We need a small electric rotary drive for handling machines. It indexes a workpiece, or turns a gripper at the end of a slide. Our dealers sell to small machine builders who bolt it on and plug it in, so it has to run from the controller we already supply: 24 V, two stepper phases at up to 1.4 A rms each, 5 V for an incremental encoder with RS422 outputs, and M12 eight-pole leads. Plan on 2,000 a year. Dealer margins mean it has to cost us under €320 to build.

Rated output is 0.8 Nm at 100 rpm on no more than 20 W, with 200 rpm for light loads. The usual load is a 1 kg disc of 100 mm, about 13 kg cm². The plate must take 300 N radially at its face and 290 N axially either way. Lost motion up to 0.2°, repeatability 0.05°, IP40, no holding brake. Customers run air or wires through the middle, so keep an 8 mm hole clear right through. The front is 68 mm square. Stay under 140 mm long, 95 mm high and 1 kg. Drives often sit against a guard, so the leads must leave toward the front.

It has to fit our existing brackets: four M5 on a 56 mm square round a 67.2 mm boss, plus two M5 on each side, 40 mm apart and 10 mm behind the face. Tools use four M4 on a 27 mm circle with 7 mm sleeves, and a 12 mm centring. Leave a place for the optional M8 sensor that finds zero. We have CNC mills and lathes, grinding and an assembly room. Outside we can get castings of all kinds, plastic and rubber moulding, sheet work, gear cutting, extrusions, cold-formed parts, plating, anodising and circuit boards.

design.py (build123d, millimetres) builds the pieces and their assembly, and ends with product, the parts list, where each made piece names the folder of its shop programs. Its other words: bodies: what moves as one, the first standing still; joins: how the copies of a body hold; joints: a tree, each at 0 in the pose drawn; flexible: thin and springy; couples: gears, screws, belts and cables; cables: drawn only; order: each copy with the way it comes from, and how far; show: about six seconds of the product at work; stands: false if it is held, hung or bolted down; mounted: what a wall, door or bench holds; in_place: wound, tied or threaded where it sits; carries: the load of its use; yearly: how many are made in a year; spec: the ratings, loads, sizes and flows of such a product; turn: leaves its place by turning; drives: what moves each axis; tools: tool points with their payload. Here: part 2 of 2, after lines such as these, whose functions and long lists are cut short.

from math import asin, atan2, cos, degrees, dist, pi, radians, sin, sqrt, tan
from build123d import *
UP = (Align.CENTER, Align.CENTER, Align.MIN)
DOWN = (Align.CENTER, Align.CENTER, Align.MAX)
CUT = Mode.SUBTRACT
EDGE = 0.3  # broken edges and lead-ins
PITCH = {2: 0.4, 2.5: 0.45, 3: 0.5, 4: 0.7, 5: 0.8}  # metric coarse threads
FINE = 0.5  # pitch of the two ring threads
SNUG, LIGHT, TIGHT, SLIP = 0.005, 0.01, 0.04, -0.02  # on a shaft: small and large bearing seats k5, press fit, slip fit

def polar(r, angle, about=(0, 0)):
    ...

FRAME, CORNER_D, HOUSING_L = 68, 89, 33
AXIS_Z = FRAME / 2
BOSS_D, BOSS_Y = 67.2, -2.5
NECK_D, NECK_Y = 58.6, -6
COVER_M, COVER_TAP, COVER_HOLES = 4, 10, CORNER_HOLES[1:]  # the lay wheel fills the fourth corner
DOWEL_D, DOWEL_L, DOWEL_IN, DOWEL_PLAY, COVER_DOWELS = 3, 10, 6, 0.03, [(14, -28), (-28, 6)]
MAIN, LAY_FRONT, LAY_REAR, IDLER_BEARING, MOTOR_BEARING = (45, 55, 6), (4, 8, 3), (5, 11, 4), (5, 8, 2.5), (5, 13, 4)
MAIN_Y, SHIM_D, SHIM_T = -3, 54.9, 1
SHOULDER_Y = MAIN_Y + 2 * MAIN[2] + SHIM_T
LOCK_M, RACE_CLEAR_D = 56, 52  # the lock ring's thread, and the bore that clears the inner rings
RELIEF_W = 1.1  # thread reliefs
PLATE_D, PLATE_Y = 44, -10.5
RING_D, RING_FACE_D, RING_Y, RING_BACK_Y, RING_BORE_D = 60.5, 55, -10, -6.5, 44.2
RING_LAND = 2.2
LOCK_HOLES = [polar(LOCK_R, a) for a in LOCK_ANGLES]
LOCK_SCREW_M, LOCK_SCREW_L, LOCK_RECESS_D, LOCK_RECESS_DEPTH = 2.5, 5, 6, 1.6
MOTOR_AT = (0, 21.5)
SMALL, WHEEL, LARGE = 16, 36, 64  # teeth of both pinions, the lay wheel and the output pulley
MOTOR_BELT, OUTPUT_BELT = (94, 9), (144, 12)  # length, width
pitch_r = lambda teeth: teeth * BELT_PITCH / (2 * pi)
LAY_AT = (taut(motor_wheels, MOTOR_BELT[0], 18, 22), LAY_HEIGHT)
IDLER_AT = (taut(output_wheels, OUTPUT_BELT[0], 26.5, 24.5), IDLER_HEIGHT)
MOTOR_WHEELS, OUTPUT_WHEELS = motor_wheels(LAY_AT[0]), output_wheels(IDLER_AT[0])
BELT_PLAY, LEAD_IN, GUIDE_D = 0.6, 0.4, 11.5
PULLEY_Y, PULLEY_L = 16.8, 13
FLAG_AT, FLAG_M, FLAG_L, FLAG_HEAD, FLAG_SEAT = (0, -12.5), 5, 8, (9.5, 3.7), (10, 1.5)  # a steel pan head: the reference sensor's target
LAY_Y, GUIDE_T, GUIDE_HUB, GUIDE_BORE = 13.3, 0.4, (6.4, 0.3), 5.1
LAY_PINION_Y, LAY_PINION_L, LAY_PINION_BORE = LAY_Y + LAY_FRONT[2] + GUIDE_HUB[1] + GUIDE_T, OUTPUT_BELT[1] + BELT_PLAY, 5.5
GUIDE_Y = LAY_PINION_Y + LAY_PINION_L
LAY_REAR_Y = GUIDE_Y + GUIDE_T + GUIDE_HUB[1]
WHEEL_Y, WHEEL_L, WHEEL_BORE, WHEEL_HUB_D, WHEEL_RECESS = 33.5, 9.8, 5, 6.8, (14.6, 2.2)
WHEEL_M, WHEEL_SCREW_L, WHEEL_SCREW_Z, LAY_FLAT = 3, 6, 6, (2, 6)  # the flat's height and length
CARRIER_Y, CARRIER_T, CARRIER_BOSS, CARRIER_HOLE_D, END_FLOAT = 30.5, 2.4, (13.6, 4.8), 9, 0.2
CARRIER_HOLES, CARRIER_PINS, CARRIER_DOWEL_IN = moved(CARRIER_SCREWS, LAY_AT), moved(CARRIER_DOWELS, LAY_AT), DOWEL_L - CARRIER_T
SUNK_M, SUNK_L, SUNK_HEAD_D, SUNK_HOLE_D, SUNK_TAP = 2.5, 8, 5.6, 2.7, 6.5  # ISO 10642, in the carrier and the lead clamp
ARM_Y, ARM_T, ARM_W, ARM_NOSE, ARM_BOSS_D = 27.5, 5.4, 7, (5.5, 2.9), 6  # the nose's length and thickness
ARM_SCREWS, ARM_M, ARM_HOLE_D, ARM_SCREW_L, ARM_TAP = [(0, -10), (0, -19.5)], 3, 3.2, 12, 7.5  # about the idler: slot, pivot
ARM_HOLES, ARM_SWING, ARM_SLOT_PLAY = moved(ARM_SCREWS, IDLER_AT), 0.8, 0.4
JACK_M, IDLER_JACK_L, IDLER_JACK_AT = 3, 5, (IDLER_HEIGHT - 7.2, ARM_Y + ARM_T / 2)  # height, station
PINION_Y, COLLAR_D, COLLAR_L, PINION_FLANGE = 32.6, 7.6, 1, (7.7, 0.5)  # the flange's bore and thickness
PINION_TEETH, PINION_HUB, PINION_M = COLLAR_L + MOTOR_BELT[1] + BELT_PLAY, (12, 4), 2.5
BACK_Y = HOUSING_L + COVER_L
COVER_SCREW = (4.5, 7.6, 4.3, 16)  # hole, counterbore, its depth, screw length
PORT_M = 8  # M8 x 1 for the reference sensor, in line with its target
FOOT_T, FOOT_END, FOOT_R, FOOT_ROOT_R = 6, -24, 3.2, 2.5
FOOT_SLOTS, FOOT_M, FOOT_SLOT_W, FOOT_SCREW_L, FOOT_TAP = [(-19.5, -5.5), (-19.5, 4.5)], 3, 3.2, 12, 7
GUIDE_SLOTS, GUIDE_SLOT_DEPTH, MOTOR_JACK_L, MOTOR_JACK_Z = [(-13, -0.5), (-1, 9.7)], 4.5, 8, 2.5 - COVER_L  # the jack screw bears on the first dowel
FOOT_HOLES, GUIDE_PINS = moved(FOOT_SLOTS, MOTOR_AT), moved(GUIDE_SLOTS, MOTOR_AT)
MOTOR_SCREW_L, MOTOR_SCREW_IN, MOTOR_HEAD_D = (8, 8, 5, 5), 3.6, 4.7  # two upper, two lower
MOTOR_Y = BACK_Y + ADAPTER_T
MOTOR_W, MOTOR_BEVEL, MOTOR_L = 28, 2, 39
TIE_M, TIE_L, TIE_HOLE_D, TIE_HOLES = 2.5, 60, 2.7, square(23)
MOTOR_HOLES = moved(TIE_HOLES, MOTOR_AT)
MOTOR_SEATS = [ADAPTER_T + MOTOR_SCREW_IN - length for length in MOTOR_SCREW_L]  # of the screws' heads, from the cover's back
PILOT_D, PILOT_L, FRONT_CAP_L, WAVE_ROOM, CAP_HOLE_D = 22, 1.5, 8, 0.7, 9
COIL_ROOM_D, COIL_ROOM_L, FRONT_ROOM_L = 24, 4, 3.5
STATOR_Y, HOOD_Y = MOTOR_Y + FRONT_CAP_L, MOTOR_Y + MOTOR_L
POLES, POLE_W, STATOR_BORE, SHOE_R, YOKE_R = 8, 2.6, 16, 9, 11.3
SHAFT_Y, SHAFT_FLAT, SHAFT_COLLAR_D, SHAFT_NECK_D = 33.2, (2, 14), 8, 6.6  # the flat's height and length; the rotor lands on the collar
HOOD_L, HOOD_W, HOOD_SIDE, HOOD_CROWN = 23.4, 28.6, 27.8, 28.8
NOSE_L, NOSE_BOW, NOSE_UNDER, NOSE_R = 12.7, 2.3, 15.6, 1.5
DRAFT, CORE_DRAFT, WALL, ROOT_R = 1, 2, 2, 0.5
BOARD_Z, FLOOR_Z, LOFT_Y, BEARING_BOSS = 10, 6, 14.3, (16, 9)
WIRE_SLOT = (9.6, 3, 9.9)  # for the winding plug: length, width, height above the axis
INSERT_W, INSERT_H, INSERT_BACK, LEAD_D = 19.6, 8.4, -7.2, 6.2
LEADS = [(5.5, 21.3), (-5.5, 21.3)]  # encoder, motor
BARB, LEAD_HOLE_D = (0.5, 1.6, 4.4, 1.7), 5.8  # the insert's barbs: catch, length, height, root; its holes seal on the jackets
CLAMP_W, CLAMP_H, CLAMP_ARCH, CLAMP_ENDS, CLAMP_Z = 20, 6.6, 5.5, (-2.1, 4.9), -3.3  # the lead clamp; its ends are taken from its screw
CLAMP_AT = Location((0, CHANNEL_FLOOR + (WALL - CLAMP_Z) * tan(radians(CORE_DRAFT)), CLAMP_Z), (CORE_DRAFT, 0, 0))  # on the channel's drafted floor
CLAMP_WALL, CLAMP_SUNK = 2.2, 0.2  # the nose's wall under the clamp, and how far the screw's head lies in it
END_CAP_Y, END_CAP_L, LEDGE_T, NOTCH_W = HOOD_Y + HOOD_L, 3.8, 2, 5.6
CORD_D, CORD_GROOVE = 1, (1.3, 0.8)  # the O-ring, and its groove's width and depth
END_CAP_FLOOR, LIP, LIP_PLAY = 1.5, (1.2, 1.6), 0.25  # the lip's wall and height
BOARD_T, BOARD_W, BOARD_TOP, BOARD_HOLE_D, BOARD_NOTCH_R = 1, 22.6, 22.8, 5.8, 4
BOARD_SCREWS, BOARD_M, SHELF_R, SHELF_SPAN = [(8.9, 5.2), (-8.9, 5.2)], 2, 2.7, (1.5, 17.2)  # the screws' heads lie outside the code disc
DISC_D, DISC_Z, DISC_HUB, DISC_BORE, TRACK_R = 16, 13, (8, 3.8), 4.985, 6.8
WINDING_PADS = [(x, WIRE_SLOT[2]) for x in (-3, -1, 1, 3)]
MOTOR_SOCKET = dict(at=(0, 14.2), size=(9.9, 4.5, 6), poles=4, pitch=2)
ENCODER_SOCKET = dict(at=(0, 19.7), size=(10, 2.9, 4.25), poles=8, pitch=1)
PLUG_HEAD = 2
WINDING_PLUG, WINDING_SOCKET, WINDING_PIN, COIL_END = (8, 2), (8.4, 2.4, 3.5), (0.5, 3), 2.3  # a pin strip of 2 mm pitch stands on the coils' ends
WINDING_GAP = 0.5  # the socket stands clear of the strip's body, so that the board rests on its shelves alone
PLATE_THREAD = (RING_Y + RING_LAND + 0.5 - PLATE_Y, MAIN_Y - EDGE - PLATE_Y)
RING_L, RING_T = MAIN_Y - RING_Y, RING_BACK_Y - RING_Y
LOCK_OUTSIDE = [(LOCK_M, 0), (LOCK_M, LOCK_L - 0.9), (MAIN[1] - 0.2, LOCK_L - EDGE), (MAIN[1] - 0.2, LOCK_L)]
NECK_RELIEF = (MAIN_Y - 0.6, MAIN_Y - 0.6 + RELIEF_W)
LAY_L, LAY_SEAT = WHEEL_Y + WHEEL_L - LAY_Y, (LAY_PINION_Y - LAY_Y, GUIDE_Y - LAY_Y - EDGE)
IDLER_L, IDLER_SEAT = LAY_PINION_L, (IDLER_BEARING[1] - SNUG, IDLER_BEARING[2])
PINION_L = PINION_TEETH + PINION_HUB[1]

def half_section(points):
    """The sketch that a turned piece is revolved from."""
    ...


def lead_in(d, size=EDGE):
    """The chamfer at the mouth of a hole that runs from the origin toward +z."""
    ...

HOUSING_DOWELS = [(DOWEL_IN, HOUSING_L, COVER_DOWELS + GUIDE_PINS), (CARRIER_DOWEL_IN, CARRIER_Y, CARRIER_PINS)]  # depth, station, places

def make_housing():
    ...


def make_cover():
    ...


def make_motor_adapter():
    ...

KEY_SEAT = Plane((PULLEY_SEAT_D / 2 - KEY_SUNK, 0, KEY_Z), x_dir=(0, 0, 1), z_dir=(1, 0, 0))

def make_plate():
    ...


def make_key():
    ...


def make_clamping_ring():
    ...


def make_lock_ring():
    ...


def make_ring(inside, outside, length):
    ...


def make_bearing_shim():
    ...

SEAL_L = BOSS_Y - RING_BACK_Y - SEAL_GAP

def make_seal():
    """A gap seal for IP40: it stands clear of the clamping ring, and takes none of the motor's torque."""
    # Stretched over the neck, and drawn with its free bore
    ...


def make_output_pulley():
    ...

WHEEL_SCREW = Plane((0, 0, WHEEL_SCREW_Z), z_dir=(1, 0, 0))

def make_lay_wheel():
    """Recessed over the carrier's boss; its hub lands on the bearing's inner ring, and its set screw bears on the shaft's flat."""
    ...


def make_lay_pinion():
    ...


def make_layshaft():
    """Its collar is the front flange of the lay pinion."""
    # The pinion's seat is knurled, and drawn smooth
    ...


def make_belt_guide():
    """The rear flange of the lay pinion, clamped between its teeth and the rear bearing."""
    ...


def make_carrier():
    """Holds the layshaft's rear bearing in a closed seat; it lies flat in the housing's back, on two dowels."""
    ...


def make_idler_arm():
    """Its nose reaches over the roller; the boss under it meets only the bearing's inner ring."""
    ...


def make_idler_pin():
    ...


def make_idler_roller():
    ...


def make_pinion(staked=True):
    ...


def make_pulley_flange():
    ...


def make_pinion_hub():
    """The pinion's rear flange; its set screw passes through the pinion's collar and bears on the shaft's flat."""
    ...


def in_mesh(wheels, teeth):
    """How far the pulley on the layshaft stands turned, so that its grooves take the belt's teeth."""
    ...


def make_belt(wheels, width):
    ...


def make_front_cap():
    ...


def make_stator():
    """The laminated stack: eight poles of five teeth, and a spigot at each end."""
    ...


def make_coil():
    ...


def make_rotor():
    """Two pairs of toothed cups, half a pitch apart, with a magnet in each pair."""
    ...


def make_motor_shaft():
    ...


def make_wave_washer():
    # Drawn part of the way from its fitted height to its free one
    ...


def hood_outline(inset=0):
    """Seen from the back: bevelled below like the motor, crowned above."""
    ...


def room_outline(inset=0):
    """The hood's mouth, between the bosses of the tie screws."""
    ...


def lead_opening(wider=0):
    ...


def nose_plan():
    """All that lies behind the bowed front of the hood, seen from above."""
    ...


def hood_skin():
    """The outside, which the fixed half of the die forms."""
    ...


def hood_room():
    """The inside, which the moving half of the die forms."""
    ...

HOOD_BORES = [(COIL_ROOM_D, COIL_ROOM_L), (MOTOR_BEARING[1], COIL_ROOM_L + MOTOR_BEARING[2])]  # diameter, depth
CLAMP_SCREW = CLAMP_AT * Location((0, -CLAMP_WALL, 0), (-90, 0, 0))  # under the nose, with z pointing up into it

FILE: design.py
def make_hood():
    with BuildPart() as hood:
        add(hood_skin())
        add(hood_room(), mode=CUT)
        for d, depth in [*HOOD_BORES, (CAP_HOLE_D, BEARING_BOSS[1])]:
            Cylinder(d / 2, depth, align=UP, mode=CUT)
        add([lead_in(COIL_ROOM_D), Pos(Z=COIL_ROOM_L) * lead_in(MOTOR_BEARING[1])], mode=CUT)
        with Locations(CLAMP_SCREW):
            Cylinder(SUNK_HOLE_D / 2, CLAMP_WALL + 1, align=UP, mode=CUT)
            add(Pos(Z=-CLAMP_SUNK) * lead_in(SUNK_HOLE_D, (SUNK_HEAD_D - SUNK_HOLE_D) / 2 + 2 * CLAMP_SUNK), mode=CUT)
        with BuildSketch():
            with Locations((0, WIRE_SLOT[2])):
                SlotOverall(*WIRE_SLOT[:2])
        extrude(amount=BEARING_BOSS[1], mode=CUT)
        with Locations(TIE_HOLES):
            Cylinder(TIE_HOLE_D / 2, HOOD_L, align=UP, mode=CUT)
        with Locations(BOARD_SCREWS):
            Cylinder(BOARD_M / 2, BOARD_Z, align=UP, mode=CUT)
    return hood.part


def make_cable_insert():
    """Pushed in from the front until its barbs spring out behind the hood's opening."""
    with BuildPart() as insert:
        extrude(Pos(Z=-NOSE_L) * lead_opening(0.1), NOSE_L + INSERT_BACK, dir=(0, 0, 1), taper=CORE_DRAFT)
        with BuildSketch(Plane.XZ.offset(-LEADS[0][1])):
            catch, length, height, root = BARB
            tip, back = INSERT_W / 2 + catch, INSERT_BACK + length
            Polygon((tip - root, INSERT_BACK), (tip, INSERT_BACK), (tip - 2 * catch, back), (tip - root, back), align=None)
            mirror(about=Plane.YZ)
        extrude(amount=height / 2, both=True)
        extrude(Pos(Z=0.1) * nose_plan(), 2 * HOOD_CROWN, both=True, mode=Mode.INTERSECT)
        with Locations(LEADS):
            Cylinder(LEAD_HOLE_D / 2, 2 * NOSE_L, mode=CUT)
    return insert.part


def clamp_outline():
    with BuildSketch() as outline:
        Rectangle(CLAMP_W, CLAMP_H, align=(Align.CENTER, Align.MIN))
        fillet(outline.vertices().group_by(Axis.Y)[-1], 1.5)
        with Locations([(x, 0) for x, _ in LEADS]):
            SlotOverall(2 * CLAMP_ARCH, LEAD_D, 90, mode=CUT)
    return outline.sketch


def make_lead_clamp():
    """Drawn down until it lands on the hood, it squeezes both jackets by 0.7 and earths the shield that is folded back under it."""
    with BuildPart() as clamp:
        extrude(Pos(Z=CLAMP_ENDS[0]) * clamp_outline(), CLAMP_ENDS[1] - CLAMP_ENDS[0], dir=(0, 0, 1))
        with Locations(Plane.ZX):
            Cylinder(SUNK_M / 2, CLAMP_H, align=UP, mode=CUT)
    return clamp.part


def make_o_ring():
    """As it lies in the end cap's groove, which passes inside the tie screws."""
    line = room_outline().wire().offset_2d(CORD_GROOVE[0] / 2 - LIP_PLAY)
    with BuildPart() as ring:
        with BuildSketch(Plane(line @ 0, z_dir=line % 0)):
            Circle(CORD_D / 2)
        sweep(path=line)
    return ring.part


def end_cap_groove():
    with BuildPart() as groove:
        extrude(Face(room_outline().wire().offset_2d(CORD_GROOVE[0] - LIP_PLAY)), CORD_GROOVE[1], dir=(0, 0, 1), taper=4)
    return groove.part


def end_cap_skin():
    """The outside, with a notch for the head of each tie screw; its rim lands on the hood, metal on metal."""
    with BuildPart() as skin:
        extrude(hood_outline(), END_CAP_L, dir=(0, 0, 1), taper=3)
        with BuildSketch(Plane.XY.offset(END_CAP_L)):
            for x, y in TIE_HOLES:
                with Locations((x * (1 + 5 / abs(x)), y - (5 if y < 0 else 0))):
                    RectangleRounded(NOTCH_W + 10, NOTCH_W + (10 if y < 0 else 0), NOTCH_W / 2 - 0.1)
        extrude(amount=LEDGE_T - END_CAP_L, taper=4, mode=CUT)
        add(end_cap_groove(), mode=CUT)
        extrude(Pos(Z=CORD_GROOVE[1]) * room_outline(LIP_PLAY), CORD_GROOVE[1] + LIP[1], dir=(0, 0, -1), taper=4)
    return skin.part


def end_cap_room():
    with BuildPart() as room:
        extrude(Pos(Z=-LIP[1]) * room_outline(LIP_PLAY + LIP[0]), LIP[1] + END_CAP_L - END_CAP_FLOOR, dir=(0, 0, 1), taper=5)
        fillet(room.edges().group_by(Axis.Z)[-1], 0.6)
    return room.part


def make_end_cap():
    with BuildPart() as cap:
        add(end_cap_skin())
        add(end_cap_room(), mode=CUT)
        with Locations(TIE_HOLES):
            Cylinder(TIE_HOLE_D / 2, 2 * END_CAP_L, mode=CUT)
    return cap.part


def board_outline():
    with BuildSketch() as outline:
        with Locations((0, -BOARD_W / 2)):
            Rectangle(BOARD_W, BOARD_W / 2 + BOARD_TOP, align=(Align.CENTER, Align.MIN))
        with Locations(TIE_HOLES):
            Circle(BOARD_NOTCH_R, mode=CUT)
        fillet(outline.vertices(), 1)
        Circle(BOARD_HOLE_D / 2, mode=CUT)
    return outline.sketch


WINDING_HOLE_D, SOCKET_HOLE_D = 0.8, 0.75
SOCKET_PINS = [(x, MOTOR_SOCKET["at"][1] + 0.55) for x, _ in WINDING_PADS]


def make_encoder_board():
    with BuildPart() as board:
        extrude(board_outline(), BOARD_T, dir=(0, 0, 1))
        for spots, d in ((BOARD_SCREWS, BOARD_M + 0.2), (WINDING_PADS, WINDING_HOLE_D), (SOCKET_PINS, SOCKET_HOLE_D)):
            with Locations(spots):
                Cylinder(d / 2, BOARD_T, align=UP, mode=CUT)
    return board.part


def make_code_disc():
    with BuildPart() as disc:
        revolve(half_section([(DISC_BORE, 0), (DISC_D, 0), (DISC_D, 0.5), (DISC_HUB[0], 0.5), DISC_HUB, (DISC_BORE, DISC_HUB[1])]), Axis.Z)
    return disc.part


def plug_outline(size, over=0):
    """With the rib that keys it."""
    with BuildSketch() as outline:
        Rectangle(size[0] - 1.2 + over, size[1] - 1.2)
        Rectangle(2, size[1] / 2, align=(Align.CENTER, Align.MAX))
    return outline.sketch


def make_socket(size, **_):
    # The shell of a header, without its pins
    with BuildPart() as socket:
        Box(*size, align=UP)
        extrude(Pos(Z=1) * plug_outline(size), size[2], mode=CUT)
    return socket.part


def make_plug(size, **_):
    with BuildPart() as plug:
        extrude(Pos(Z=1) * plug_outline(size, TIGHT), size[2] - 1)
        with Locations((0, 0, size[2])):
            Box(size[0], size[1] - 0.4, PLUG_HEAD, align=UP)
    return plug.part


WINDING_PINS = [(x, 0) for x, _ in WINDING_PADS]


def make_winding_plug():
    """The stator's terminal strip. It passes the hood's slot one way only, and the board plugs onto it as it goes in."""
    with BuildPart() as plug:
        height = BOARD_Z - WINDING_SOCKET[2] - WINDING_GAP - COIL_END
        Box(*WINDING_PLUG, height, align=UP)
        with Locations([(*at, height) for at in WINDING_PINS]):
            Box(WINDING_PIN[0], *WINDING_PIN, align=UP)
    return plug.part


def make_winding_socket():
    # The shell of a socket strip, without its contacts
    with BuildPart() as socket:
        Box(*WINDING_SOCKET, align=UP)
        with Locations(WINDING_PINS):
            Box(WINDING_PIN[0] - TIGHT, WINDING_PIN[0], WINDING_PIN[1] + 0.2, align=UP, mode=CUT)
            add(lead_in(WINDING_PIN[0], 0.5), mode=CUT)
    return socket.part


def make_race(bearing, outer):
    # One ring of a ball bearing; the outer one carries the shields, and the row of balls as a torus
    inside, outside, width = bearing
    section, ease = outside - inside, 0.2
    with BuildPart() as race:
        if outer:
            land, shield = outside - 0.5 * section, inside + 0.32 * section + 0.1
            revolve(half_section([(land, 0), (outside - 2 * ease, 0), (outside, ease), (outside, width - ease), (outside - 2 * ease, width), (land, width)]), Axis.Z)
            with Locations((0, 0, ease), (0, 0, width - 2 * ease)):
                add(make_ring(shield, land, ease))
        else:
            land = inside + 0.32 * section
            revolve(half_section([(land, 0), (land, width), (inside + 2 * ease, width), (inside, width - ease), (inside, ease), (inside + 2 * ease, 0)]), Axis.Z)
        with Locations((0, 0, width / 2)):
            Torus(inside / 2 + 0.22 * section, 0.13 * section + (0 if outer else 0.01), mode=Mode.ADD if outer else CUT)
    return race.part


def hex_key(flats):
    with BuildSketch() as key:
        RegularPolygon(flats / 2, 6, major_radius=False)
    return key.sketch


def make_shank(m, length):
    with BuildPart() as shank:
        Cylinder(m / 2, length, align=DOWN)
        chamfer(shank.edges().group_by(Axis.Z)[0], 0.12 * m)
    return shank.part


def make_cap_screw(m, length, head, flats):
    with BuildPart() as screw:
        Cylinder(head / 2, m, align=UP)
        chamfer(screw.edges().group_by(Axis.Z)[-1], m / 12)
        extrude(Pos(Z=m) * hex_key(flats), -0.55 * m, mode=CUT)
        add(make_shank(m, length))
    return screw.part


def make_set_screw(m, length, flats):
    with BuildPart() as screw:
        add(make_shank(m, length))
        extrude(hex_key(flats), -0.62 * m, mode=CUT)
    return screw.part


def make_sunk_screw():
    with BuildPart() as screw:
        add(make_shank(SUNK_M, SUNK_L))
        Cone(SUNK_M / 2, SUNK_HEAD_D / 2, (SUNK_HEAD_D - SUNK_M) / 2, align=DOWN)
        extrude(hex_key(1.5), -1.1, mode=CUT)
    return screw.part


def make_pan_screw(m, length, head, height, slotted=False):
    with BuildPart() as screw:
        Cylinder(head / 2, height, align=UP)
        fillet(screw.edges().group_by(Axis.Z)[-1], height * (0.4 if slotted else 0.6))
        with Locations((0, 0, height)):
            if slotted:
                Box(0.7, 2 * m, 0.7, align=DOWN, mode=CUT)
            else:
                Box(m, m / 4, 0.6 * height, align=DOWN, mode=CUT)
                Box(m / 4, m, 0.6 * height, align=DOWN, mode=CUT)
        add(make_shank(m, length))
    return screw.part


TIE_SHANK_D, TIE_THREAD_L, TIE_SOCKET = 2.2, 8, (2, 1.1)  # the shank has the diameter that the thread is rolled from
TIE_HEAD = [(2 * TIE_M, 0), (2 * TIE_M, 0.8), (4.6, 1.35), (3.9, 1.65), (3, 1.8)]


def make_tie_screw():
    with BuildPart() as screw:
        tip, top = TIE_THREAD_L - TIE_L, TIE_HEAD[-1][1]
        revolve(half_section([(0, -TIE_L), (TIE_M, -TIE_L), (TIE_M, tip), (TIE_SHANK_D, tip), (TIE_SHANK_D, 0), *TIE_HEAD, (0, top)]), Axis.Z)
        extrude(Pos(Z=top) * hex_key(TIE_SOCKET[0]), -TIE_SOCKET[1], mode=CUT)
    return screw.part


def make_dowel():
    with BuildPart() as dowel:
        Cylinder((DOWEL_D + SNUG) / 2, DOWEL_L, align=UP)  # m6
        chamfer(dowel.edges().filter_by(GeomType.CIRCLE), EDGE)
    return dowel.part


PORT_PLUG_L = 6


def make_port_plug():
    with BuildPart() as plug:
        Cylinder(5.5, 2, align=UP)
        with Locations((0, 0, 2)):
            Box(1.2, 11, 1.2, align=DOWN, mode=CUT)
        add(make_shank(PORT_M, PORT_PLUG_L))
    return plug.part


# M12 x 1 connectors, A-coded, eight poles (IEC 61076-2-101); z runs from the mating face to the lead
CONTACTS = [(0, 0), *[polar(2.75, 270 + 35 + k * 290 / 6) for k in range(7)]]
FEMALE = dict(nut=11.3, d=13.3, grip=29.5, length=39.6)
MALE = dict(nut=17.6, d=14.2, grip=34.2, length=44.2)
CARRIER_M12_D, SLEEVE_M12_L = 8.2, 10.5


def make_grip(nut, d, grip, length):
    with BuildPart() as body:
        with BuildSketch(Plane.XZ):
            with BuildLine():
                Polyline((0, length - 6), (0, nut), (d / 2 - 0.1, nut), (d / 2 - 0.1, grip - 1))
                Spline((d / 2 - 0.1, grip - 1), (d / 2 - 1.2, grip + 1.2), (4.7, grip + 4), tangents=[(0, 1), (0, 1)])
                Line((4.7, grip + 4), (4.7, length - 2))
                ThreePointArc((4.7, length - 2), (5.5, length - 1), (4.7, length))
                Polyline((4.7, length), (LEAD_D / 2, length), (LEAD_D / 2, length - 6), (0, length - 6))
            make_face()
        revolve(axis=Axis.Z)
    return body.part


def knurl(d, start, end):
    # The diamond knurl of a coupling nut, as straight flutes
    with BuildPart() as flutes:
        with BuildSketch(Plane.XY.offset(start)):
            with PolarLocations(d / 2 + 2.92, 32):
                Circle(3)
        extrude(amount=end - start)
    return flutes.part


def make_female_nut():
    d, length = FEMALE["d"], FEMALE["nut"]
    with BuildPart() as nut:
        revolve(half_section([(10.6, 0), (d - 1.4, 0), (d + 0.3, 3), (d + 0.3, length - 2), (d, length), (CARRIER_M12_D, length), (CARRIER_M12_D, 9), (10.6, 9)]), Axis.Z)
        add(knurl(d + 0.3, 2, length), mode=CUT)
    return nut.part


def make_female_insert():
    with BuildPart() as insert:
        Cylinder(CARRIER_M12_D / 2, FEMALE["nut"], align=UP)
        with Locations(CONTACTS):
            Cylinder(0.5, 6, align=UP, mode=CUT)
        with Locations((0, -CARRIER_M12_D / 2)):
            Cylinder(0.9, 8, align=UP, mode=CUT)
    return insert.part


def make_male_nut():
    d, length = MALE["d"], MALE["nut"]
    crests = [(12 - 0.25 * (k % 2), 2 + k / 2) for k in range(15)]  # M12 x 1, as shallow rings
    with BuildPart() as nut:
        revolve(half_section([(10.4, 1.5), (11.4, 1.5), *crests, (12, SLEEVE_M12_L), (d - 1, SLEEVE_M12_L), (d, SLEEVE_M12_L + 0.8), (d, length), (10.4, length)]), Axis.Z)
        add(knurl(d, SLEEVE_M12_L, length - 1), mode=CUT)
    return nut.part


def make_male_insert():
    with BuildPart() as insert:
        revolve(half_section([(8.4, 0), (10.8, 0), (11.4, 0.5), (11.4, 1.5), (10.4, 1.5), (10.4, MALE["nut"]), (0, MALE["nut"]), (0, 9), (8.4, 9)]), Axis.Z)
        with Locations((0, -4.2)):
            Cylinder(0.7, 9, align=UP)
    return insert.part


def make_contact_pin():
    with BuildPart() as pin:
        with Locations((0, 0, 1.5)):
            Cylinder(0.4, 7.5, align=UP)
    return pin.part


def on(station, at=(0, 0), turn=0):
    """A piece's place, with its z toward the motor's end."""
    return Location(Plane((-at[0], station, AXIS_Z + at[1]), x_dir=(-1, 0, 0), z_dir=(0, 1, 0))) * Rot(Z=turn)


def facing(station, at=(0, 0)):
    """Likewise, with its z toward the plate."""
    return on(station, at) * Rot(Y=180)


def in_hood(x, y, z):
    return [-x, HOOD_Y + z, AXIS_Z + MOTOR_AT[1] + y]


def axis_at(at):
    return [-at[0], 0, AXIS_Z + at[1]]


FEMALE_AT = Location(Plane((38.5, -127.5, FEMALE["d"] / 2 + 0.15), x_dir=(-1, 0, 0), z_dir=(0, 1, 0)))
MALE_AT = Pos(61.8, -112.4, MALE["d"] / 2) * Rot(Z=8) * Location(Plane((0, 0, 0), x_dir=(-1, 0, 0), z_dir=(0, 1, 0)))
BOARD_TOP_Z = BOARD_Z + BOARD_T
MAIN_STATIONS, MOTOR_STATIONS = (MAIN_Y, SHOULDER_Y - MAIN[2]), (MOTOR_Y, HOOD_Y + COIL_ROOM_L)
IDLER_STATIONS = (LAY_PINION_Y, LAY_PINION_Y + IDLER_L - IDLER_BEARING[2])
LAY_TURN = in_mesh(MOTOR_WHEELS, WHEEL)
DOWEL_PLACES = [on(station - depth, at) for depth, station, spots in HOUSING_DOWELS for at in spots]

if __name__ == "__main__":
    coil, pin, dowel, sunk_screw = make_coil(), make_contact_pin(), make_dowel(), make_sunk_screw()
    main_inner, main_outer = make_race(MAIN, False), make_race(MAIN, True)
    motor_inner, motor_outer = make_race(MOTOR_BEARING, False), make_race(MOTOR_BEARING, True)
    idler_inner, idler_outer = make_race(IDLER_BEARING, False), make_race(IDLER_BEARING, True)
    cover_screw, adapter_screw, arm_screw = make_cap_screw(COVER_M, COVER_SCREW[3], 7, 3), make_cap_screw(FOOT_M, FOOT_SCREW_L, 5.5, 2.5), make_cap_screw(ARM_M, ARM_SCREW_L, 5.5, 2.5)
    upper_screw, lower_screw = (make_cap_screw(TIE_M, length, 4.5, 2) for length in MOTOR_SCREW_L[::2])
    tie_screw, board_screw = make_tie_screw(), make_pan_screw(BOARD_M, 5, 4, 1.6)
    hood, board = on(HOOD_Y, MOTOR_AT), on(HOOD_Y + BOARD_TOP_Z, MOTOR_AT)
    assembly = Compound(children=[
        on(0) * make_housing(),  # Housing-1
        on(HOUSING_L) * make_cover(),  # Cover-1
        on(PLATE_Y) * make_plate(),  # Plate-1
        on(RING_Y) * make_clamping_ring(),  # Clamping ring-1
        facing(PLATE_Y + LOCK_RECESS_DEPTH, LOCK_HOLES[0]) * make_pan_screw(LOCK_SCREW_M, LOCK_SCREW_L, 5, 1.5, slotted=True),  # Lock screw-1
        on(BOSS_Y - SEAL_L) * make_seal(),  # Seal-1
        on(NECK_Y) * make_lock_ring(),  # Lock ring-1
        *[on(y) * main_inner for y in MAIN_STATIONS],  # Main bearing inner
        *[on(y) * main_outer for y in MAIN_STATIONS],  # Main bearing outer
        on(MAIN_Y + MAIN[2]) * make_bearing_shim(),  # Bearing shim-1
        on(PLATE_Y) * KEY_SEAT.location * make_key(),  # Key-1
        on(PULLEY_Y) * make_output_pulley(),  # Output pulley-1
        on(PULLEY_Y + PULLEY_L - FLAG_SEAT[1], FLAG_AT) * make_pan_screw(FLAG_M, FLAG_L, *FLAG_HEAD),  # Target screw-1
        on(LAY_PINION_Y + BELT_PLAY / 2) * make_belt(OUTPUT_WHEELS, OUTPUT_BELT[1]),  # Output belt-1
        on(LAY_Y, LAY_AT, LAY_TURN) * make_layshaft(),  # Layshaft-1
        on(LAY_PINION_Y, LAY_AT, in_mesh(OUTPUT_WHEELS, SMALL)) * make_lay_pinion(),  # Lay pinion-1
        on(GUIDE_Y, LAY_AT) * make_belt_guide(),  # Belt guide-1
        on(LAY_Y, LAY_AT) * make_race(LAY_FRONT, False),  # Front lay bearing inner-1
        on(LAY_Y, LAY_AT) * make_race(LAY_FRONT, True),  # Front lay bearing outer-1
        on(LAY_REAR_Y, LAY_AT) * make_race(LAY_REAR, False),  # Rear lay bearing inner-1
        on(LAY_REAR_Y, LAY_AT) * make_race(LAY_REAR, True),  # Rear lay bearing outer-1
        on(CARRIER_Y, LAY_AT) * make_carrier(),  # Carrier-1
        *[on(CARRIER_Y + CARRIER_T, at) * sunk_screw for at in CARRIER_HOLES],  # Carrier screw
        on(ARM_Y, IDLER_AT) * make_idler_arm(),  # Idler arm-1
        on(LAY_PINION_Y, IDLER_AT) * make_idler_pin(),  # Idler pin-1
        on(LAY_PINION_Y, IDLER_AT) * make_idler_roller(),  # Idler roller-1
        *[on(y, IDLER_AT) * idler_inner for y in IDLER_STATIONS],  # Idler bearing inner
        *[on(y, IDLER_AT) * idler_outer for y in IDLER_STATIONS],  # Idler bearing outer
        *[on(ARM_Y + ARM_T, at) * arm_screw for at in ARM_HOLES],  # Idler screw
        on(IDLER_JACK_AT[1], (IDLER_AT[0] + ARM_W / 2 + IDLER_JACK_L, IDLER_JACK_AT[0])) * Rot(Y=90) * make_set_screw(JACK_M, IDLER_JACK_L, 1.5),  # Idler jack screw-1
        on(WHEEL_Y, LAY_AT, LAY_TURN) * make_lay_wheel(),  # Lay wheel-1
        on(WHEEL_Y, LAY_AT, LAY_TURN) * WHEEL_SCREW.offset(LAY_FLAT[0] + WHEEL_SCREW_L).location * make_set_screw(WHEEL_M, WHEEL_SCREW_L, 1.5),  # Wheel screw-1
        on(PINION_Y + COLLAR_L + BELT_PLAY / 2) * make_belt(MOTOR_WHEELS, MOTOR_BELT[1]),  # Motor belt-1
        on(PINION_Y, MOTOR_AT) * make_pinion(),  # Pinion-1
        on(PINION_Y + COLLAR_L - PINION_FLANGE[1], MOTOR_AT) * make_pulley_flange(),  # Pulley flange-1
        on(PINION_Y + PINION_TEETH, MOTOR_AT) * make_pinion_hub(),  # Pinion hub-1
        on(PINION_Y + PINION_L - PINION_HUB[1] / 2, MOTOR_AT) * Pos(Y=SHAFT_FLAT[0] + 4) * Rot(X=-90) * make_set_screw(PINION_M, 4, 1.3),  # Pinion screw-1
        *[place * dowel for place in DOWEL_PLACES],  # Dowel
        *[on(BACK_Y - COVER_SCREW[2], at) * cover_screw for at in COVER_HOLES],  # Cover screw
        on(BACK_Y, MOTOR_AT) * make_motor_adapter(),  # Motor adapter-1
        *[on(HOUSING_L + FOOT_T, at) * adapter_screw for at in FOOT_HOLES],  # Adapter screw
        on(BACK_Y + MOTOR_JACK_Z, GUIDE_PINS[0]) * Pos(-DOWEL_D / 2 - MOTOR_JACK_L) * Rot(Y=-90) * make_set_screw(JACK_M, MOTOR_JACK_L, 1.5),  # Motor jack screw-1
        *[facing(BACK_Y + MOTOR_SEATS[0], at) * upper_screw for at in MOTOR_HOLES[:2]],  # Upper motor screw
        *[facing(BACK_Y + MOTOR_SEATS[2], at) * lower_screw for at in MOTOR_HOLES[2:]],  # Lower motor screw
        on(BACK_Y, FLAG_AT) * make_port_plug(),  # Port plug-1
        on(MOTOR_Y, MOTOR_AT) * make_front_cap(),  # Front cap-1
        on(MOTOR_Y - WAVE_ROOM, MOTOR_AT) * make_wave_washer(),  # Wave washer-1
        *[on(y, MOTOR_AT) * motor_inner for y in MOTOR_STATIONS],  # Motor bearing inner
        *[on(y, MOTOR_AT) * motor_outer for y in MOTOR_STATIONS],  # Motor bearing outer
        on(SHAFT_Y, MOTOR_AT) * make_motor_shaft(),  # Motor shaft-1
        on(STATOR_Y, MOTOR_AT) * make_rotor(),  # Rotor-1
        on(STATOR_Y, MOTOR_AT) * make_stator(),  # Stator-1
        *[on(STATOR_Y, MOTOR_AT, k * 360 / POLES) * coil for k in range(POLES)],  # Stator coil
        hood * Pos(0, WIRE_SLOT[2], COIL_END) * make_winding_plug(),  # Winding plug-1
        hood * make_hood(),  # Hood-1
        hood * make_cable_insert(),  # Cable insert-1
        hood * CLAMP_AT * make_lead_clamp(),  # Lead clamp-1
        hood * CLAMP_SCREW * Pos(Z=CLAMP_SUNK) * Rot(X=180) * sunk_screw,  # Clamp screw-1
        hood * Pos(0, WIRE_SLOT[2], BOARD_Z - WINDING_SOCKET[2]) * make_winding_socket(),  # Winding socket-1
        on(HOOD_Y + BOARD_Z, MOTOR_AT) * make_encoder_board(),  # Encoder board-1
        *[board * Pos(at) * board_screw for at in BOARD_SCREWS],  # Board screw
        on(HOOD_Y + DISC_Z, MOTOR_AT) * make_code_disc(),  # Code disc-1
        board * Pos(MOTOR_SOCKET["at"]) * make_socket(**MOTOR_SOCKET),  # Motor socket-1
        board * Pos(MOTOR_SOCKET["at"]) * make_plug(**MOTOR_SOCKET),  # Motor plug-1
        board * Pos(ENCODER_SOCKET["at"]) * make_socket(**ENCODER_SOCKET),  # Encoder socket-1
        board * Pos(ENCODER_SOCKET["at"]) * make_plug(**ENCODER_SOCKET),  # Encoder plug-1
        on(END_CAP_Y + CORD_GROOVE[1] / 2, MOTOR_AT) * make_o_ring(),  # O-ring-1
        on(END_CAP_Y, MOTOR_AT) * make_end_cap(),  # End cap-1
        *[on(END_CAP_Y + LEDGE_T, at) * tie_screw for at in MOTOR_HOLES],  # Tie screw
        FEMALE_AT * make_grip(**FEMALE),  # M12 socket grip-1
        FEMALE_AT * make_female_nut(),  # M12 socket nut-1
        FEMALE_AT * make_female_insert(),  # M12 socket insert-1
        MALE_AT * make_grip(**MALE),  # M12 plug grip-1
        MALE_AT * make_male_nut(),  # M12 plug nut-1
        MALE_AT * make_male_insert(),  # M12 plug insert-1
        *[MALE_AT * Pos(at) * pin for at in CONTACTS],  # M12 plug pin
    ])


def thread(male, d, pitch, start, end):
    return {"male": male, "d": d, "pitch": pitch, "from": list(start), "to": list(end)}


def made(folder, material, finish, **more):
    return {"folder": folder, "material": material, "finish": finish, **more}


def bearing(name, sold_as, grams):
    return {f"{name} {ring}": {"bought": sold_as, "material": "bearing steel 100Cr6", "finish": "steel", "grams": round(grams * share, 1)} for ring, share in (("inner", 0.3), ("outer", 0.7))}


def copies(name, count):
    return [f"{name}-{k + 1}" for k in range(count)]


def rings(name, number=1):
    return [f"{name} inner-{number}", f"{name} outer-{number}"]


def put(names, way, travel):
    return {"put": [names] if isinstance(names, str) else names, "from": way, "travel": travel}


def lead(points, end, length):
    """A lead from its clamp in the hood, through these points, into its connector."""
    mouth, heading = (end * Pos(Z=length)).position, Vector(0, 0, 0) - Plane(end).z_dir
    path = [Vector(p) for p in points] + [mouth]
    ways = [Vector(FRONT)] * 3 + [((c - b).normalized() + (b - a).normalized()).normalized() for a, b, c in zip(path[2:], path[3:], path[4:])] + [heading]
    return {"d": LEAD_D, "finish": "#8c8c8c rubber", "through": [["frame", list(p), list(w)] for p, w in zip(path, ways)]}


def cores(start, socket, lanes, d, colours):
    """A lead's cores: over the board's top edge, and round into their plug."""
    (x0, y0), top, over = socket["at"], BOARD_TOP_Z + socket["size"][2] + PLUG_HEAD, BOARD_TOP + 1.3
    found = []
    for k, (lane, colour) in enumerate(zip(lanes, colours)):
        spread = (start[0] + (k - (len(lanes) - 1) / 2) * d * 0.7, start[1])
        pole = x0 + (k - (socket["poles"] - 1) / 2) * socket["pitch"]
        through = [(in_hood(*spread, WALL), BACK), (in_hood(lane, over, BOARD_Z - 1), BACK), (in_hood(lane, over, top), BACK), (in_hood(pole, y0, top), FRONT)]
        found.append({"d": d, "finish": f"{colour} plastic", "through": [["frame", p, w] for p, w in through]})
    return found


BACK, FRONT = [0, 1, 0], [0, -1, 0]
ALLOY, BRIGHT, PAINT = "aluminium 6061-T6", "#dcdcdc anodised aluminium", "#c6c6c6 paint"
STEPPER = "frameless hybrid stepper motor, 28 mm, 1.8 degrees, 2 phases, 24 V 1.4 A, 2.3 ohm, 1.5 mH, 0.14 Nm holding"
M12_SOCKET, M12_PLUG = "M12 A-coded 8-pole socket, overmoulded on a shielded encoder lead, 30 V 2 A", "M12 A-coded 8-pole plug, overmoulded on a motor lead, 30 V 2 A"
PHASES = ["red", "blue", "green", "black"]

ENCODER_PATH = [in_hood(*LEADS[0], WALL), in_hood(*LEADS[0], INSERT_BACK), in_hood(*LEADS[0], -18), (-2, 53, 77), (8.5, 46.3, 77.5), (20, 43, 78), (32, 36, 75.5), (38, 30, 65.5), (39, 27.2, 53), (39, 27.2, 40), (38.5, 26, 24), (38.5, 19.5, 11.5), (38.5, 4, 5.1), (38.5, -20, 5), (38.5, -55, 6.5)]
MOTOR_PATH = [in_hood(*LEADS[1], WALL), in_hood(*LEADS[1], INSERT_BACK), in_hood(*LEADS[1], -16), (9.1, 58.5, 77), (20, 52, 77.5), (31, 50.5, 78), (41.5, 45, 75.5), (46, 35, 66), (47, 29.5, 52), (47, 27.3, 34), (47, 24, 19.5), (48, 15, 10), (49, -1, 4.7), (51, -24, 4.7), (53.7, -49, 7)]

product = {
    "name": "Electric rotary drive, 68 mm frame, 0.8 Nm, stepper motor with encoder",
    "yearly": 2000,
    "pieces": {
        "Housing": made("housing", ALLOY, BRIGHT, threads=[thread(False, LOCK_M, FINE, (0, 0, NECK_Y), (0, 0, NECK_RELIEF[0]))]),
        "Cover": made("cover", ALLOY, "#cfcfcf anodised aluminium"),
        "Motor adapter": made("motor_adapter", ALLOY, "#cfcfcf anodised aluminium"),
        "Plate": made("plate", ALLOY, "#c8c8c8 anodised aluminium", threads=[thread(True, MAIN[0], FINE, (0, 0, PLATE_THREAD[0]), (0, 0, PLATE_THREAD[1]))]),
        "Clamping ring": made("clamping_ring", ALLOY, "#c8c8c8 anodised aluminium", threads=[thread(False, MAIN[0], FINE, (0, 0, RING_LAND + RELIEF_W), (0, 0, RING_L))]),
        "Lock ring": made("lock_ring", ALLOY, BRIGHT, threads=[thread(True, LOCK_M, FINE, (0, 0, 0), (0, 0, LOCK_OUTSIDE[1][1]))]),
        "Bearing shim": made("bearing_shim", "free-cutting steel 11SMnPb30", "blackened steel"),
        "Seal": made("seal", "rubber NBR", "black rubber"),
        "Output pulley": made("output_pulley", ALLOY, "aluminium"),
        "Lay pinion": made("lay_pinion", ALLOY, "aluminium"),
        "Lay wheel": made("lay_wheel", ALLOY, "aluminium"),
        "Pulley flange": made("pulley_flange", "galvanised steel DX51D", "zinc steel"),
        "Layshaft": made("layshaft", "stainless steel 303", "stainless steel"),
        "Belt guide": made("belt_guide", "stainless steel 303", "stainless steel"),
        "Carrier": made("carrier", ALLOY, "aluminium"),
        "Idler arm": made("idler_arm", "free-cutting steel 11SMnPb30", "blackened steel"),
        "Idler pin": made("idler_pin", "stainless steel 303", "stainless steel"),
        "Idler roller": made("idler_roller", "stainless steel 303", "stainless steel"),
        "Pinion": made("pinion", ALLOY, "aluminium", set=True),
        "Pinion hub": made("pinion_hub", "free-cutting steel 11SMnPb30", "blackened steel"),
        "Front cap": made("front_cap", ALLOY, PAINT),
        "Motor shaft": made("motor_shaft", "stainless steel 303", "stainless steel"),
        "Hood": made("hood", "aluminium A380", PAINT),
        "End cap": made("end_cap", "aluminium A380", PAINT),
        "Tie screw": made("tie_screw", "cold-heading steel C10C", "zinc steel", threads=[thread(True, TIE_M, PITCH[TIE_M], (0, 0, -TIE_L), (0, 0, TIE_THREAD_L - TIE_L))]),
        "Cable insert": made("cable_insert", "rubber NBR", "black rubber"),
        "Lead clamp": made("lead_clamp", ALLOY, "aluminium"),
        "Encoder board": made("encoder_board", "FR4", "green plastic"),
        **bearing("Main bearing", "thin-section ball bearing 6709-ZZ, 45 x 55 x 6", 25),
        **bearing("Front lay bearing", "ball bearing MR84-ZZ, 4 x 8 x 3", 0.6),
        **bearing("Rear lay bearing", "ball bearing MR115-ZZ, 5 x 11 x 4", 1.5),
        **bearing("Idler bearing", "ball bearing MR85-ZZ, 5 x 8 x 2.5", 0.4),
        **bearing("Motor bearing", "BEARING 695", 2.4),
        "Output belt": {"bought": "toothed belt 144-2GT-12, polychloroprene with glass cords", "material": "rubber CR", "finish": "black rubber", "grams": 2.2},
        "Motor belt": {"bought": "toothed belt 94-2GT-9, polychloroprene with glass cords", "material": "rubber CR", "finish": "black rubber", "grams": 1.1},
        "Stator": {"bought": STEPPER, "material": "electrical steel M400-50A", "finish": PAINT, "grams": 106},
        "Stator coil": {"bought": STEPPER, "material": "copper", "finish": "copper", "grams": 2},
        "Rotor": {"bought": STEPPER, "material": "electrical steel M400-50A", "finish": "steel", "grams": 34},
        "Winding plug": {"bought": STEPPER, "material": "PA6", "finish": "white plastic", "grams": 0.2},
        "Wave washer": {"bought": "wave spring washer for a 13 mm bearing, free height 1.3", "material": "spring steel", "finish": "blackened steel", "flexible": True},
        "O-ring": {"bought": "O-ring 40 x 1, NBR 70", "material": "rubber NBR", "finish": "black rubber"},
        "Code disc": {"bought": "reflective code disc, 500 lines and index, on a push-on hub for a 5 mm shaft", "material": ALLOY, "finish": "chrome", "grams": 0.6},
        "Winding socket": {"bought": "socket strip, 4 poles, 2 mm pitch, 2 A", "material": "PA6", "finish": "black plastic", "grams": 0.2},
        "Motor socket": {"bought": "JST B4B-PH-K header, 2 A", "material": "PA6", "finish": "white plastic", "grams": 0.3},
        "Motor plug": {"bought": "JST PHR-4 housing with crimp contacts, 2 A", "material": "PA6", "finish": "white plastic", "grams": 0.3},
        "Encoder socket": {"bought": "JST BM08B-SRSS header, 1 A", "material": "PA6", "finish": "white plastic", "grams": 0.2},
        "Encoder plug": {"bought": "JST SHR-08V housing with crimp contacts, 1 A", "material": "PA6", "finish": "white plastic", "grams": 0.1},
        "M12 socket grip": {"bought": M12_SOCKET, "material": "TPU", "finish": "#2e2e2e plastic", "grams": 7},
        "M12 socket nut": {"bought": M12_SOCKET, "material": "brass C360", "finish": "nickel", "grams": 7},
        "M12 socket insert": {"bought": M12_SOCKET, "material": "PA6", "finish": "#2e2e2e plastic", "grams": 2},
        "M12 plug grip": {"bought": M12_PLUG, "material": "TPU", "finish": "#2e2e2e plastic", "grams": 7},
        "M12 plug nut": {"bought": M12_PLUG, "material": "brass C360", "finish": "nickel", "grams": 7},
        "M12 plug insert": {"bought": M12_PLUG, "material": "PA6", "finish": "black plastic", "grams": 1.5},
        "M12 plug pin": {"bought": M12_PLUG, "material": "brass C360", "finish": "brass"},
        "Key": {"bought": "parallel key DIN 6885 A 3 x 3 x 8", "material": "steel C45", "finish": "steel", "grams": 0.5},
        "Port plug": {"bought": "slotted blanking plug M8 x 1", "material": "PA6", "finish": "black plastic", "grams": 0.5, "threads": [thread(True, PORT_M, 1, (0, 0, 0), (0, 0, -PORT_PLUG_L))]},
        "Lock screw": {"bought": "slotted pan head screw ISO 1580 M2.5 x 5", "material": "stainless steel 304", "finish": "nickel", "grams": 0.4,
                       "threads": [thread(True, LOCK_SCREW_M, PITCH[LOCK_SCREW_M], (0, 0, 0), (0, 0, -LOCK_SCREW_L))]},
        "Cover screw": {"bought": "ISO4762 M4x16"},
        "Adapter screw": {"bought": "ISO4762 M3x12"},
        "Idler screw": {"bought": "ISO4762 M3x12"},
        "Upper motor screw": {"bought": "ISO4762 M2.5x8"},
        "Lower motor screw": {"bought": "ISO4762 M2.5x5"},
        "Board screw": {"bought": "ISO7045 M2x5"},
        "Target screw": {"bought": "ISO7045 M5x8"},
        "Carrier screw": {"bought": "ISO10642 M2.5x8"},
        "Clamp screw": {"bought": "ISO10642 M2.5x8"},
        "Idler jack screw": {"bought": "ISO4026 M3x5"},
        "Motor jack screw": {"bought": "ISO4026 M3x8"},
        "Wheel screw": {"bought": "ISO4026 M3x6"},
        "Pinion screw": {"bought": "ISO4026 M2.5x4"},
        "Dowel": {"bought": "ISO2338 3x10"},
    },
    "bodies": {
        "frame": ["Housing-1"],
        "output": ["Plate-1", "Clamping ring-1", "Lock screw-1", *copies("Main bearing inner", 2), "Key-1", "Output pulley-1", "Target screw-1"],
        "layshaft": ["Layshaft-1", "Lay pinion-1", "Front lay bearing inner-1", "Rear lay bearing inner-1", "Belt guide-1", "Lay wheel-1", "Wheel screw-1"],
        "idler": ["Idler roller-1", *copies("Idler bearing outer", 2)],
        "rotor": ["Motor shaft-1", "Rotor-1", *copies("Motor bearing inner", 2), "Pinion-1", "Pulley flange-1", "Pinion hub-1", "Pinion screw-1", "Code disc-1"],
    },
    # The lock ring and all screws go in with medium-strength thread locker, which is not listed as a join
    "joins": [
        *[[name, "Plate-1", "press"] for name in (*copies("Main bearing inner", 2), "Output pulley-1")],
        *[[name, "Layshaft-1", "press"] for name in ("Front lay bearing inner-1", "Rear lay bearing inner-1", "Lay pinion-1")],
        *[[name, "Motor shaft-1", "press"] for name in (*copies("Motor bearing inner", 2), "Rotor-1", "Code disc-1")],
        *[[name, "Housing-1", "press"] for name in copies("Dowel", len(DOWEL_PLACES))],
        *[[name, "Idler roller-1", "press"] for name in copies("Idler bearing outer", 2)],
        ["Idler pin-1", "Idler arm-1", "press"],
        ["Pinion-1", "Pulley flange-1", "stake"],
        ["Cable insert-1", "Hood-1", "snap"],
        *[[f"{name} socket-1", "Encoder board-1", "solder"] for name in ("Motor", "Encoder", "Winding")],
        *[[f"{name} plug-1", f"{name} socket-1", "press"] for name in ("Motor", "Encoder", "Winding")],
    ],
    # Three settings are made once and locked, and have no joint: the clamping ring (bearing preload, in steps of 0.01),
    # the idler arm (output belt) and the motor adapter (motor belt)
    "joints": [
        {"name": "turn", "type": "hinge", "on": "frame", "moves": "output", "at": axis_at((0, 0)), "axis": BACK},
        {"name": "layshaft", "type": "hinge", "on": "frame", "moves": "layshaft", "at": [-LAY_AT[0], LAY_Y + LAY_L / 2, AXIS_Z + LAY_AT[1]], "axis": BACK},
        {"name": "idler", "type": "hinge", "on": "frame", "moves": "idler", "at": [-IDLER_AT[0], LAY_PINION_Y + IDLER_L / 2, AXIS_Z + IDLER_AT[1]], "axis": BACK},
        {"name": "rotor", "type": "hinge", "on": "frame", "moves": "rotor", "at": in_hood(0, 0, -MOTOR_L / 2), "axis": BACK},
    ],
    "couples": [
        {"follows": "layshaft", "drive": "turn", "ratio": LARGE / SMALL, "between": ["Lay pinion-1", "Output pulley-1"], "belt": "Output belt-1"},
        {"follows": "idler", "drive": "turn", "ratio": pitch_r(LARGE) / OUTPUT_WHEELS[1][1], "between": ["Idler roller-1", "Output pulley-1"], "belt": "Output belt-1", "crossed": True},
        {"follows": "rotor", "drive": "layshaft", "ratio": WHEEL / SMALL, "between": ["Pinion-1", "Lay wheel-1"], "belt": "Motor belt-1"},
    ],
    # The controller feeds sine waves of up to 1.4 A rms, in step with the encoder, so the motor turns with its full 0.14 Nm; at 900 rpm
    # that takes 18 of the 24 V, and the iron takes 0.012 Nm. Times 9, less 6% in the belts and 0.04 Nm in the bearings, the plate can have
    # 1.04 Nm at its rated 100 rpm, and the controller holds it to 1.0. At the top speed of 200 rpm the supply leaves 0.45 Nm.
    "drives": [{"joint": "turn", "by": ["Stator-1", "Rotor-1"], "rated": 0.8, "peak": 1.0, "speed": 1200, "brake": False}],
    "tools": [{"on": "Plate-1", "at": [0, PLATE_Y, AXIS_Z], "payload_kg": 1}],  # a disc of 100 mm has the permitted 13 kg cm2
    # Supply, from the controller in its own cabinet, whose stop circuit cuts the phases:
    #   phases A and B, 24 V chopped to 1.4 A rms: M12 plug, motor lead, four cores, J2 (2 A), tracks, J3 (2 A), winding plug, four coils each
    #   5 V, 0.1 A: M12 socket, encoder lead, two cores, J1, reader U1 and line driver U2
    #   A, B and index as RS422 pairs: U2, J1, six cores, encoder lead, M12 socket
    #   the encoder lead's shield: M12 coupling nut, braid, lead clamp, hood
    # This version has no brake. The optional reference sensor brings its own lead; it is screwed into the M8 port onto the target screw, and one turn back.
    "cables": [
        lead(ENCODER_PATH, FEMALE_AT, FEMALE["length"]),
        lead(MOTOR_PATH, MALE_AT, MALE["length"]),
        *cores(LEADS[0], ENCODER_SOCKET, [k - 3.5 for k in range(8)], 0.7, ["white", "brown", "green", "yellow", "grey", "orange", "blue", "red"]),
        *cores(LEADS[1], MOTOR_SOCKET, [1.1 * k - 8.5 for k in range(4)], 1, PHASES),
    ],
    "order": [
        {"put": ["Housing-1"]},
        {"group": "spindle", "steps": [
            {"put": ["Plate-1"]},
            put(rings("Main bearing", 2), FRONT, 25),
            put("Bearing shim-1", FRONT, 20),
            put(rings("Main bearing", 1), FRONT, 20),
            put("Key-1", [-1, 0, 0], 25),
        ]},
        put("@spindle", FRONT, 60),
        put("Lock ring-1", FRONT, 15),
        put("Seal-1", FRONT, 15),
        put("Clamping ring-1", FRONT, 15),
        put("Lock screw-1", FRONT, 12),
        put(copies("Dowel", len(DOWEL_PLACES)), BACK, 20),
        put("Output pulley-1", BACK, 35),
        put("Target screw-1", BACK, 20),
        {"group": "layshaft", "steps": [
            {"put": ["Layshaft-1"]},
            put("Lay pinion-1", BACK, 30),
            put("Belt guide-1", BACK, 15),
            put(rings("Rear lay bearing"), BACK, 15),
            put(rings("Front lay bearing"), FRONT, 10),
            {"put": ["Output belt-1"], "path": [[-LAY_AT[0], 0, LAY_AT[1]], [0, 30, 0]]},
        ]},
        put("@layshaft", BACK, 40),  # without its idler the belt is 1.1 mm slack, and all of it lies open
        {"group": "idler", "steps": [
            {"put": ["Idler roller-1"]},
            put(rings("Idler bearing", 1), FRONT, 8),
            put(rings("Idler bearing", 2), BACK, 8),
            put("Idler pin-1", FRONT, 20),
            put("Idler arm-1", BACK, 10),
        ]},
        put("@idler", BACK, 30),
        put("Carrier-1", BACK, 20),
        put(copies("Carrier screw", 2), BACK, 20),
        put("Idler jack screw-1", [-1, 0, 0], 15),
        put(copies("Idler screw", 2), BACK, 20),  # tightened once the jack screw has made the belt taut
        put("Lay wheel-1", BACK, 15),
        put("Wheel screw-1", [-cos(radians(LAY_TURN)), 0, sin(radians(LAY_TURN))], 25),
        {"group": "rotor", "steps": [
            {"put": ["Motor shaft-1"]},
            put("Rotor-1", BACK, 55),
            put(rings("Motor bearing", 1), FRONT, 20),
            put(rings("Motor bearing", 2), BACK, 20),
        ]},
        {"group": "board", "steps": [{"put": ["Encoder board-1"]}, put(["Motor socket-1", "Encoder socket-1"], BACK, 10), put("Winding socket-1", FRONT, 10)]},
        {"group": "hood", "steps": [  # the leads go in first, plugs ahead; these hang out of the hood's mouth until the board is in
            {"put": ["Hood-1"]},
            put("Cable insert-1", FRONT, 15),
            put("Lead clamp-1", BACK, 35),
            put("Clamp screw-1", [0, -sin(radians(CORE_DRAFT)), -cos(radians(CORE_DRAFT))], 45),
        ]},
        {"group": "motor", "steps": [
            {"put": ["Front cap-1"]},
            put("Wave washer-1", BACK, 15),
            put("@rotor", BACK, 30),
            put(["Stator-1", *copies("Stator coil", POLES), "Winding plug-1"], BACK, 60),
            put("@hood", BACK, 35),
            put("@board", BACK, 20),
            put(copies("Board screw", 2), BACK, 22),
            put("Code disc-1", BACK, 15),
            put(["Motor plug-1", "Encoder plug-1"], BACK, 15),
            {"group": "cap", "steps": [{"put": ["End cap-1"]}, put("O-ring-1", FRONT, 8)]},
            put("@cap", BACK, 10),
            put(copies("Tie screw", 4), BACK, 70),
            {"group": "pinion", "steps": [{"put": ["Pinion-1"]}, put("Pulley flange-1", FRONT, 8), put("Pinion hub-1", BACK, 8)]},
            put("@pinion", FRONT, 20),  # its hub is set off the front cap with a feeler gauge, which takes up the tolerance of the stack
            put("Pinion screw-1", [0, 0, 1], 30),
            put("Motor adapter-1", FRONT, 25),
            put([*copies("Upper motor screw", 2), *copies("Lower motor screw", 2)], FRONT, 22),
            {"put": ["Motor belt-1"], "in_place": "threaded"},  # over the pinion's flange, on the bench
        ]},
        put("@motor", BACK, 20),  # at the near end of its slots, while the belt's free loop is led over the open lay wheel
        put("Motor jack screw-1", [1, 0, 0], 25),
        put(copies("Adapter screw", 2), BACK, 20),  # tightened once the jack screw has made the belt taut
        {"put": ["Cover-1"], "path": [[0, 15, 0], [0, 0, -45]]},
        put(copies("Cover screw", len(COVER_HOLES)), BACK, 25),
        put("Port plug-1", BACK, 12),
        put(["M12 socket grip-1", "M12 socket nut-1", "M12 socket insert-1"], [0, 0, 1], 20),
        put(["M12 plug grip-1", "M12 plug nut-1", "M12 plug insert-1", *copies("M12 plug pin", 8)], [0, 0, 1], 20),
    ],
    "show": [
        {"move": {"turn": 90}, "seconds": 1},
        {"move": {"turn": 180}, "seconds": 1},
        {"move": {"turn": 270}, "seconds": 1},
        {"move": {"turn": 360}, "seconds": 1},
        {"move": {"turn": 0}, "seconds": 2},
    ],
    "carries": [{"on": ["Plate-1"], "newtons": 300}, *[{"on": ["Plate-1"], "newtons": 290, "way": way} for way in (BACK, FRONT)]],
    "stands": False,
    "mounted": ["Housing-1"],
    "spec": {
        "grams": 900, "volts": 24, "watts": 20, "ip": 40,
        "loads": [{"joint": "turn", "newton_metres": 0.8}],
        "mates": [["Housing-1", "holes 56"], ["Plate-1", "PCD 27"]],
    },
}
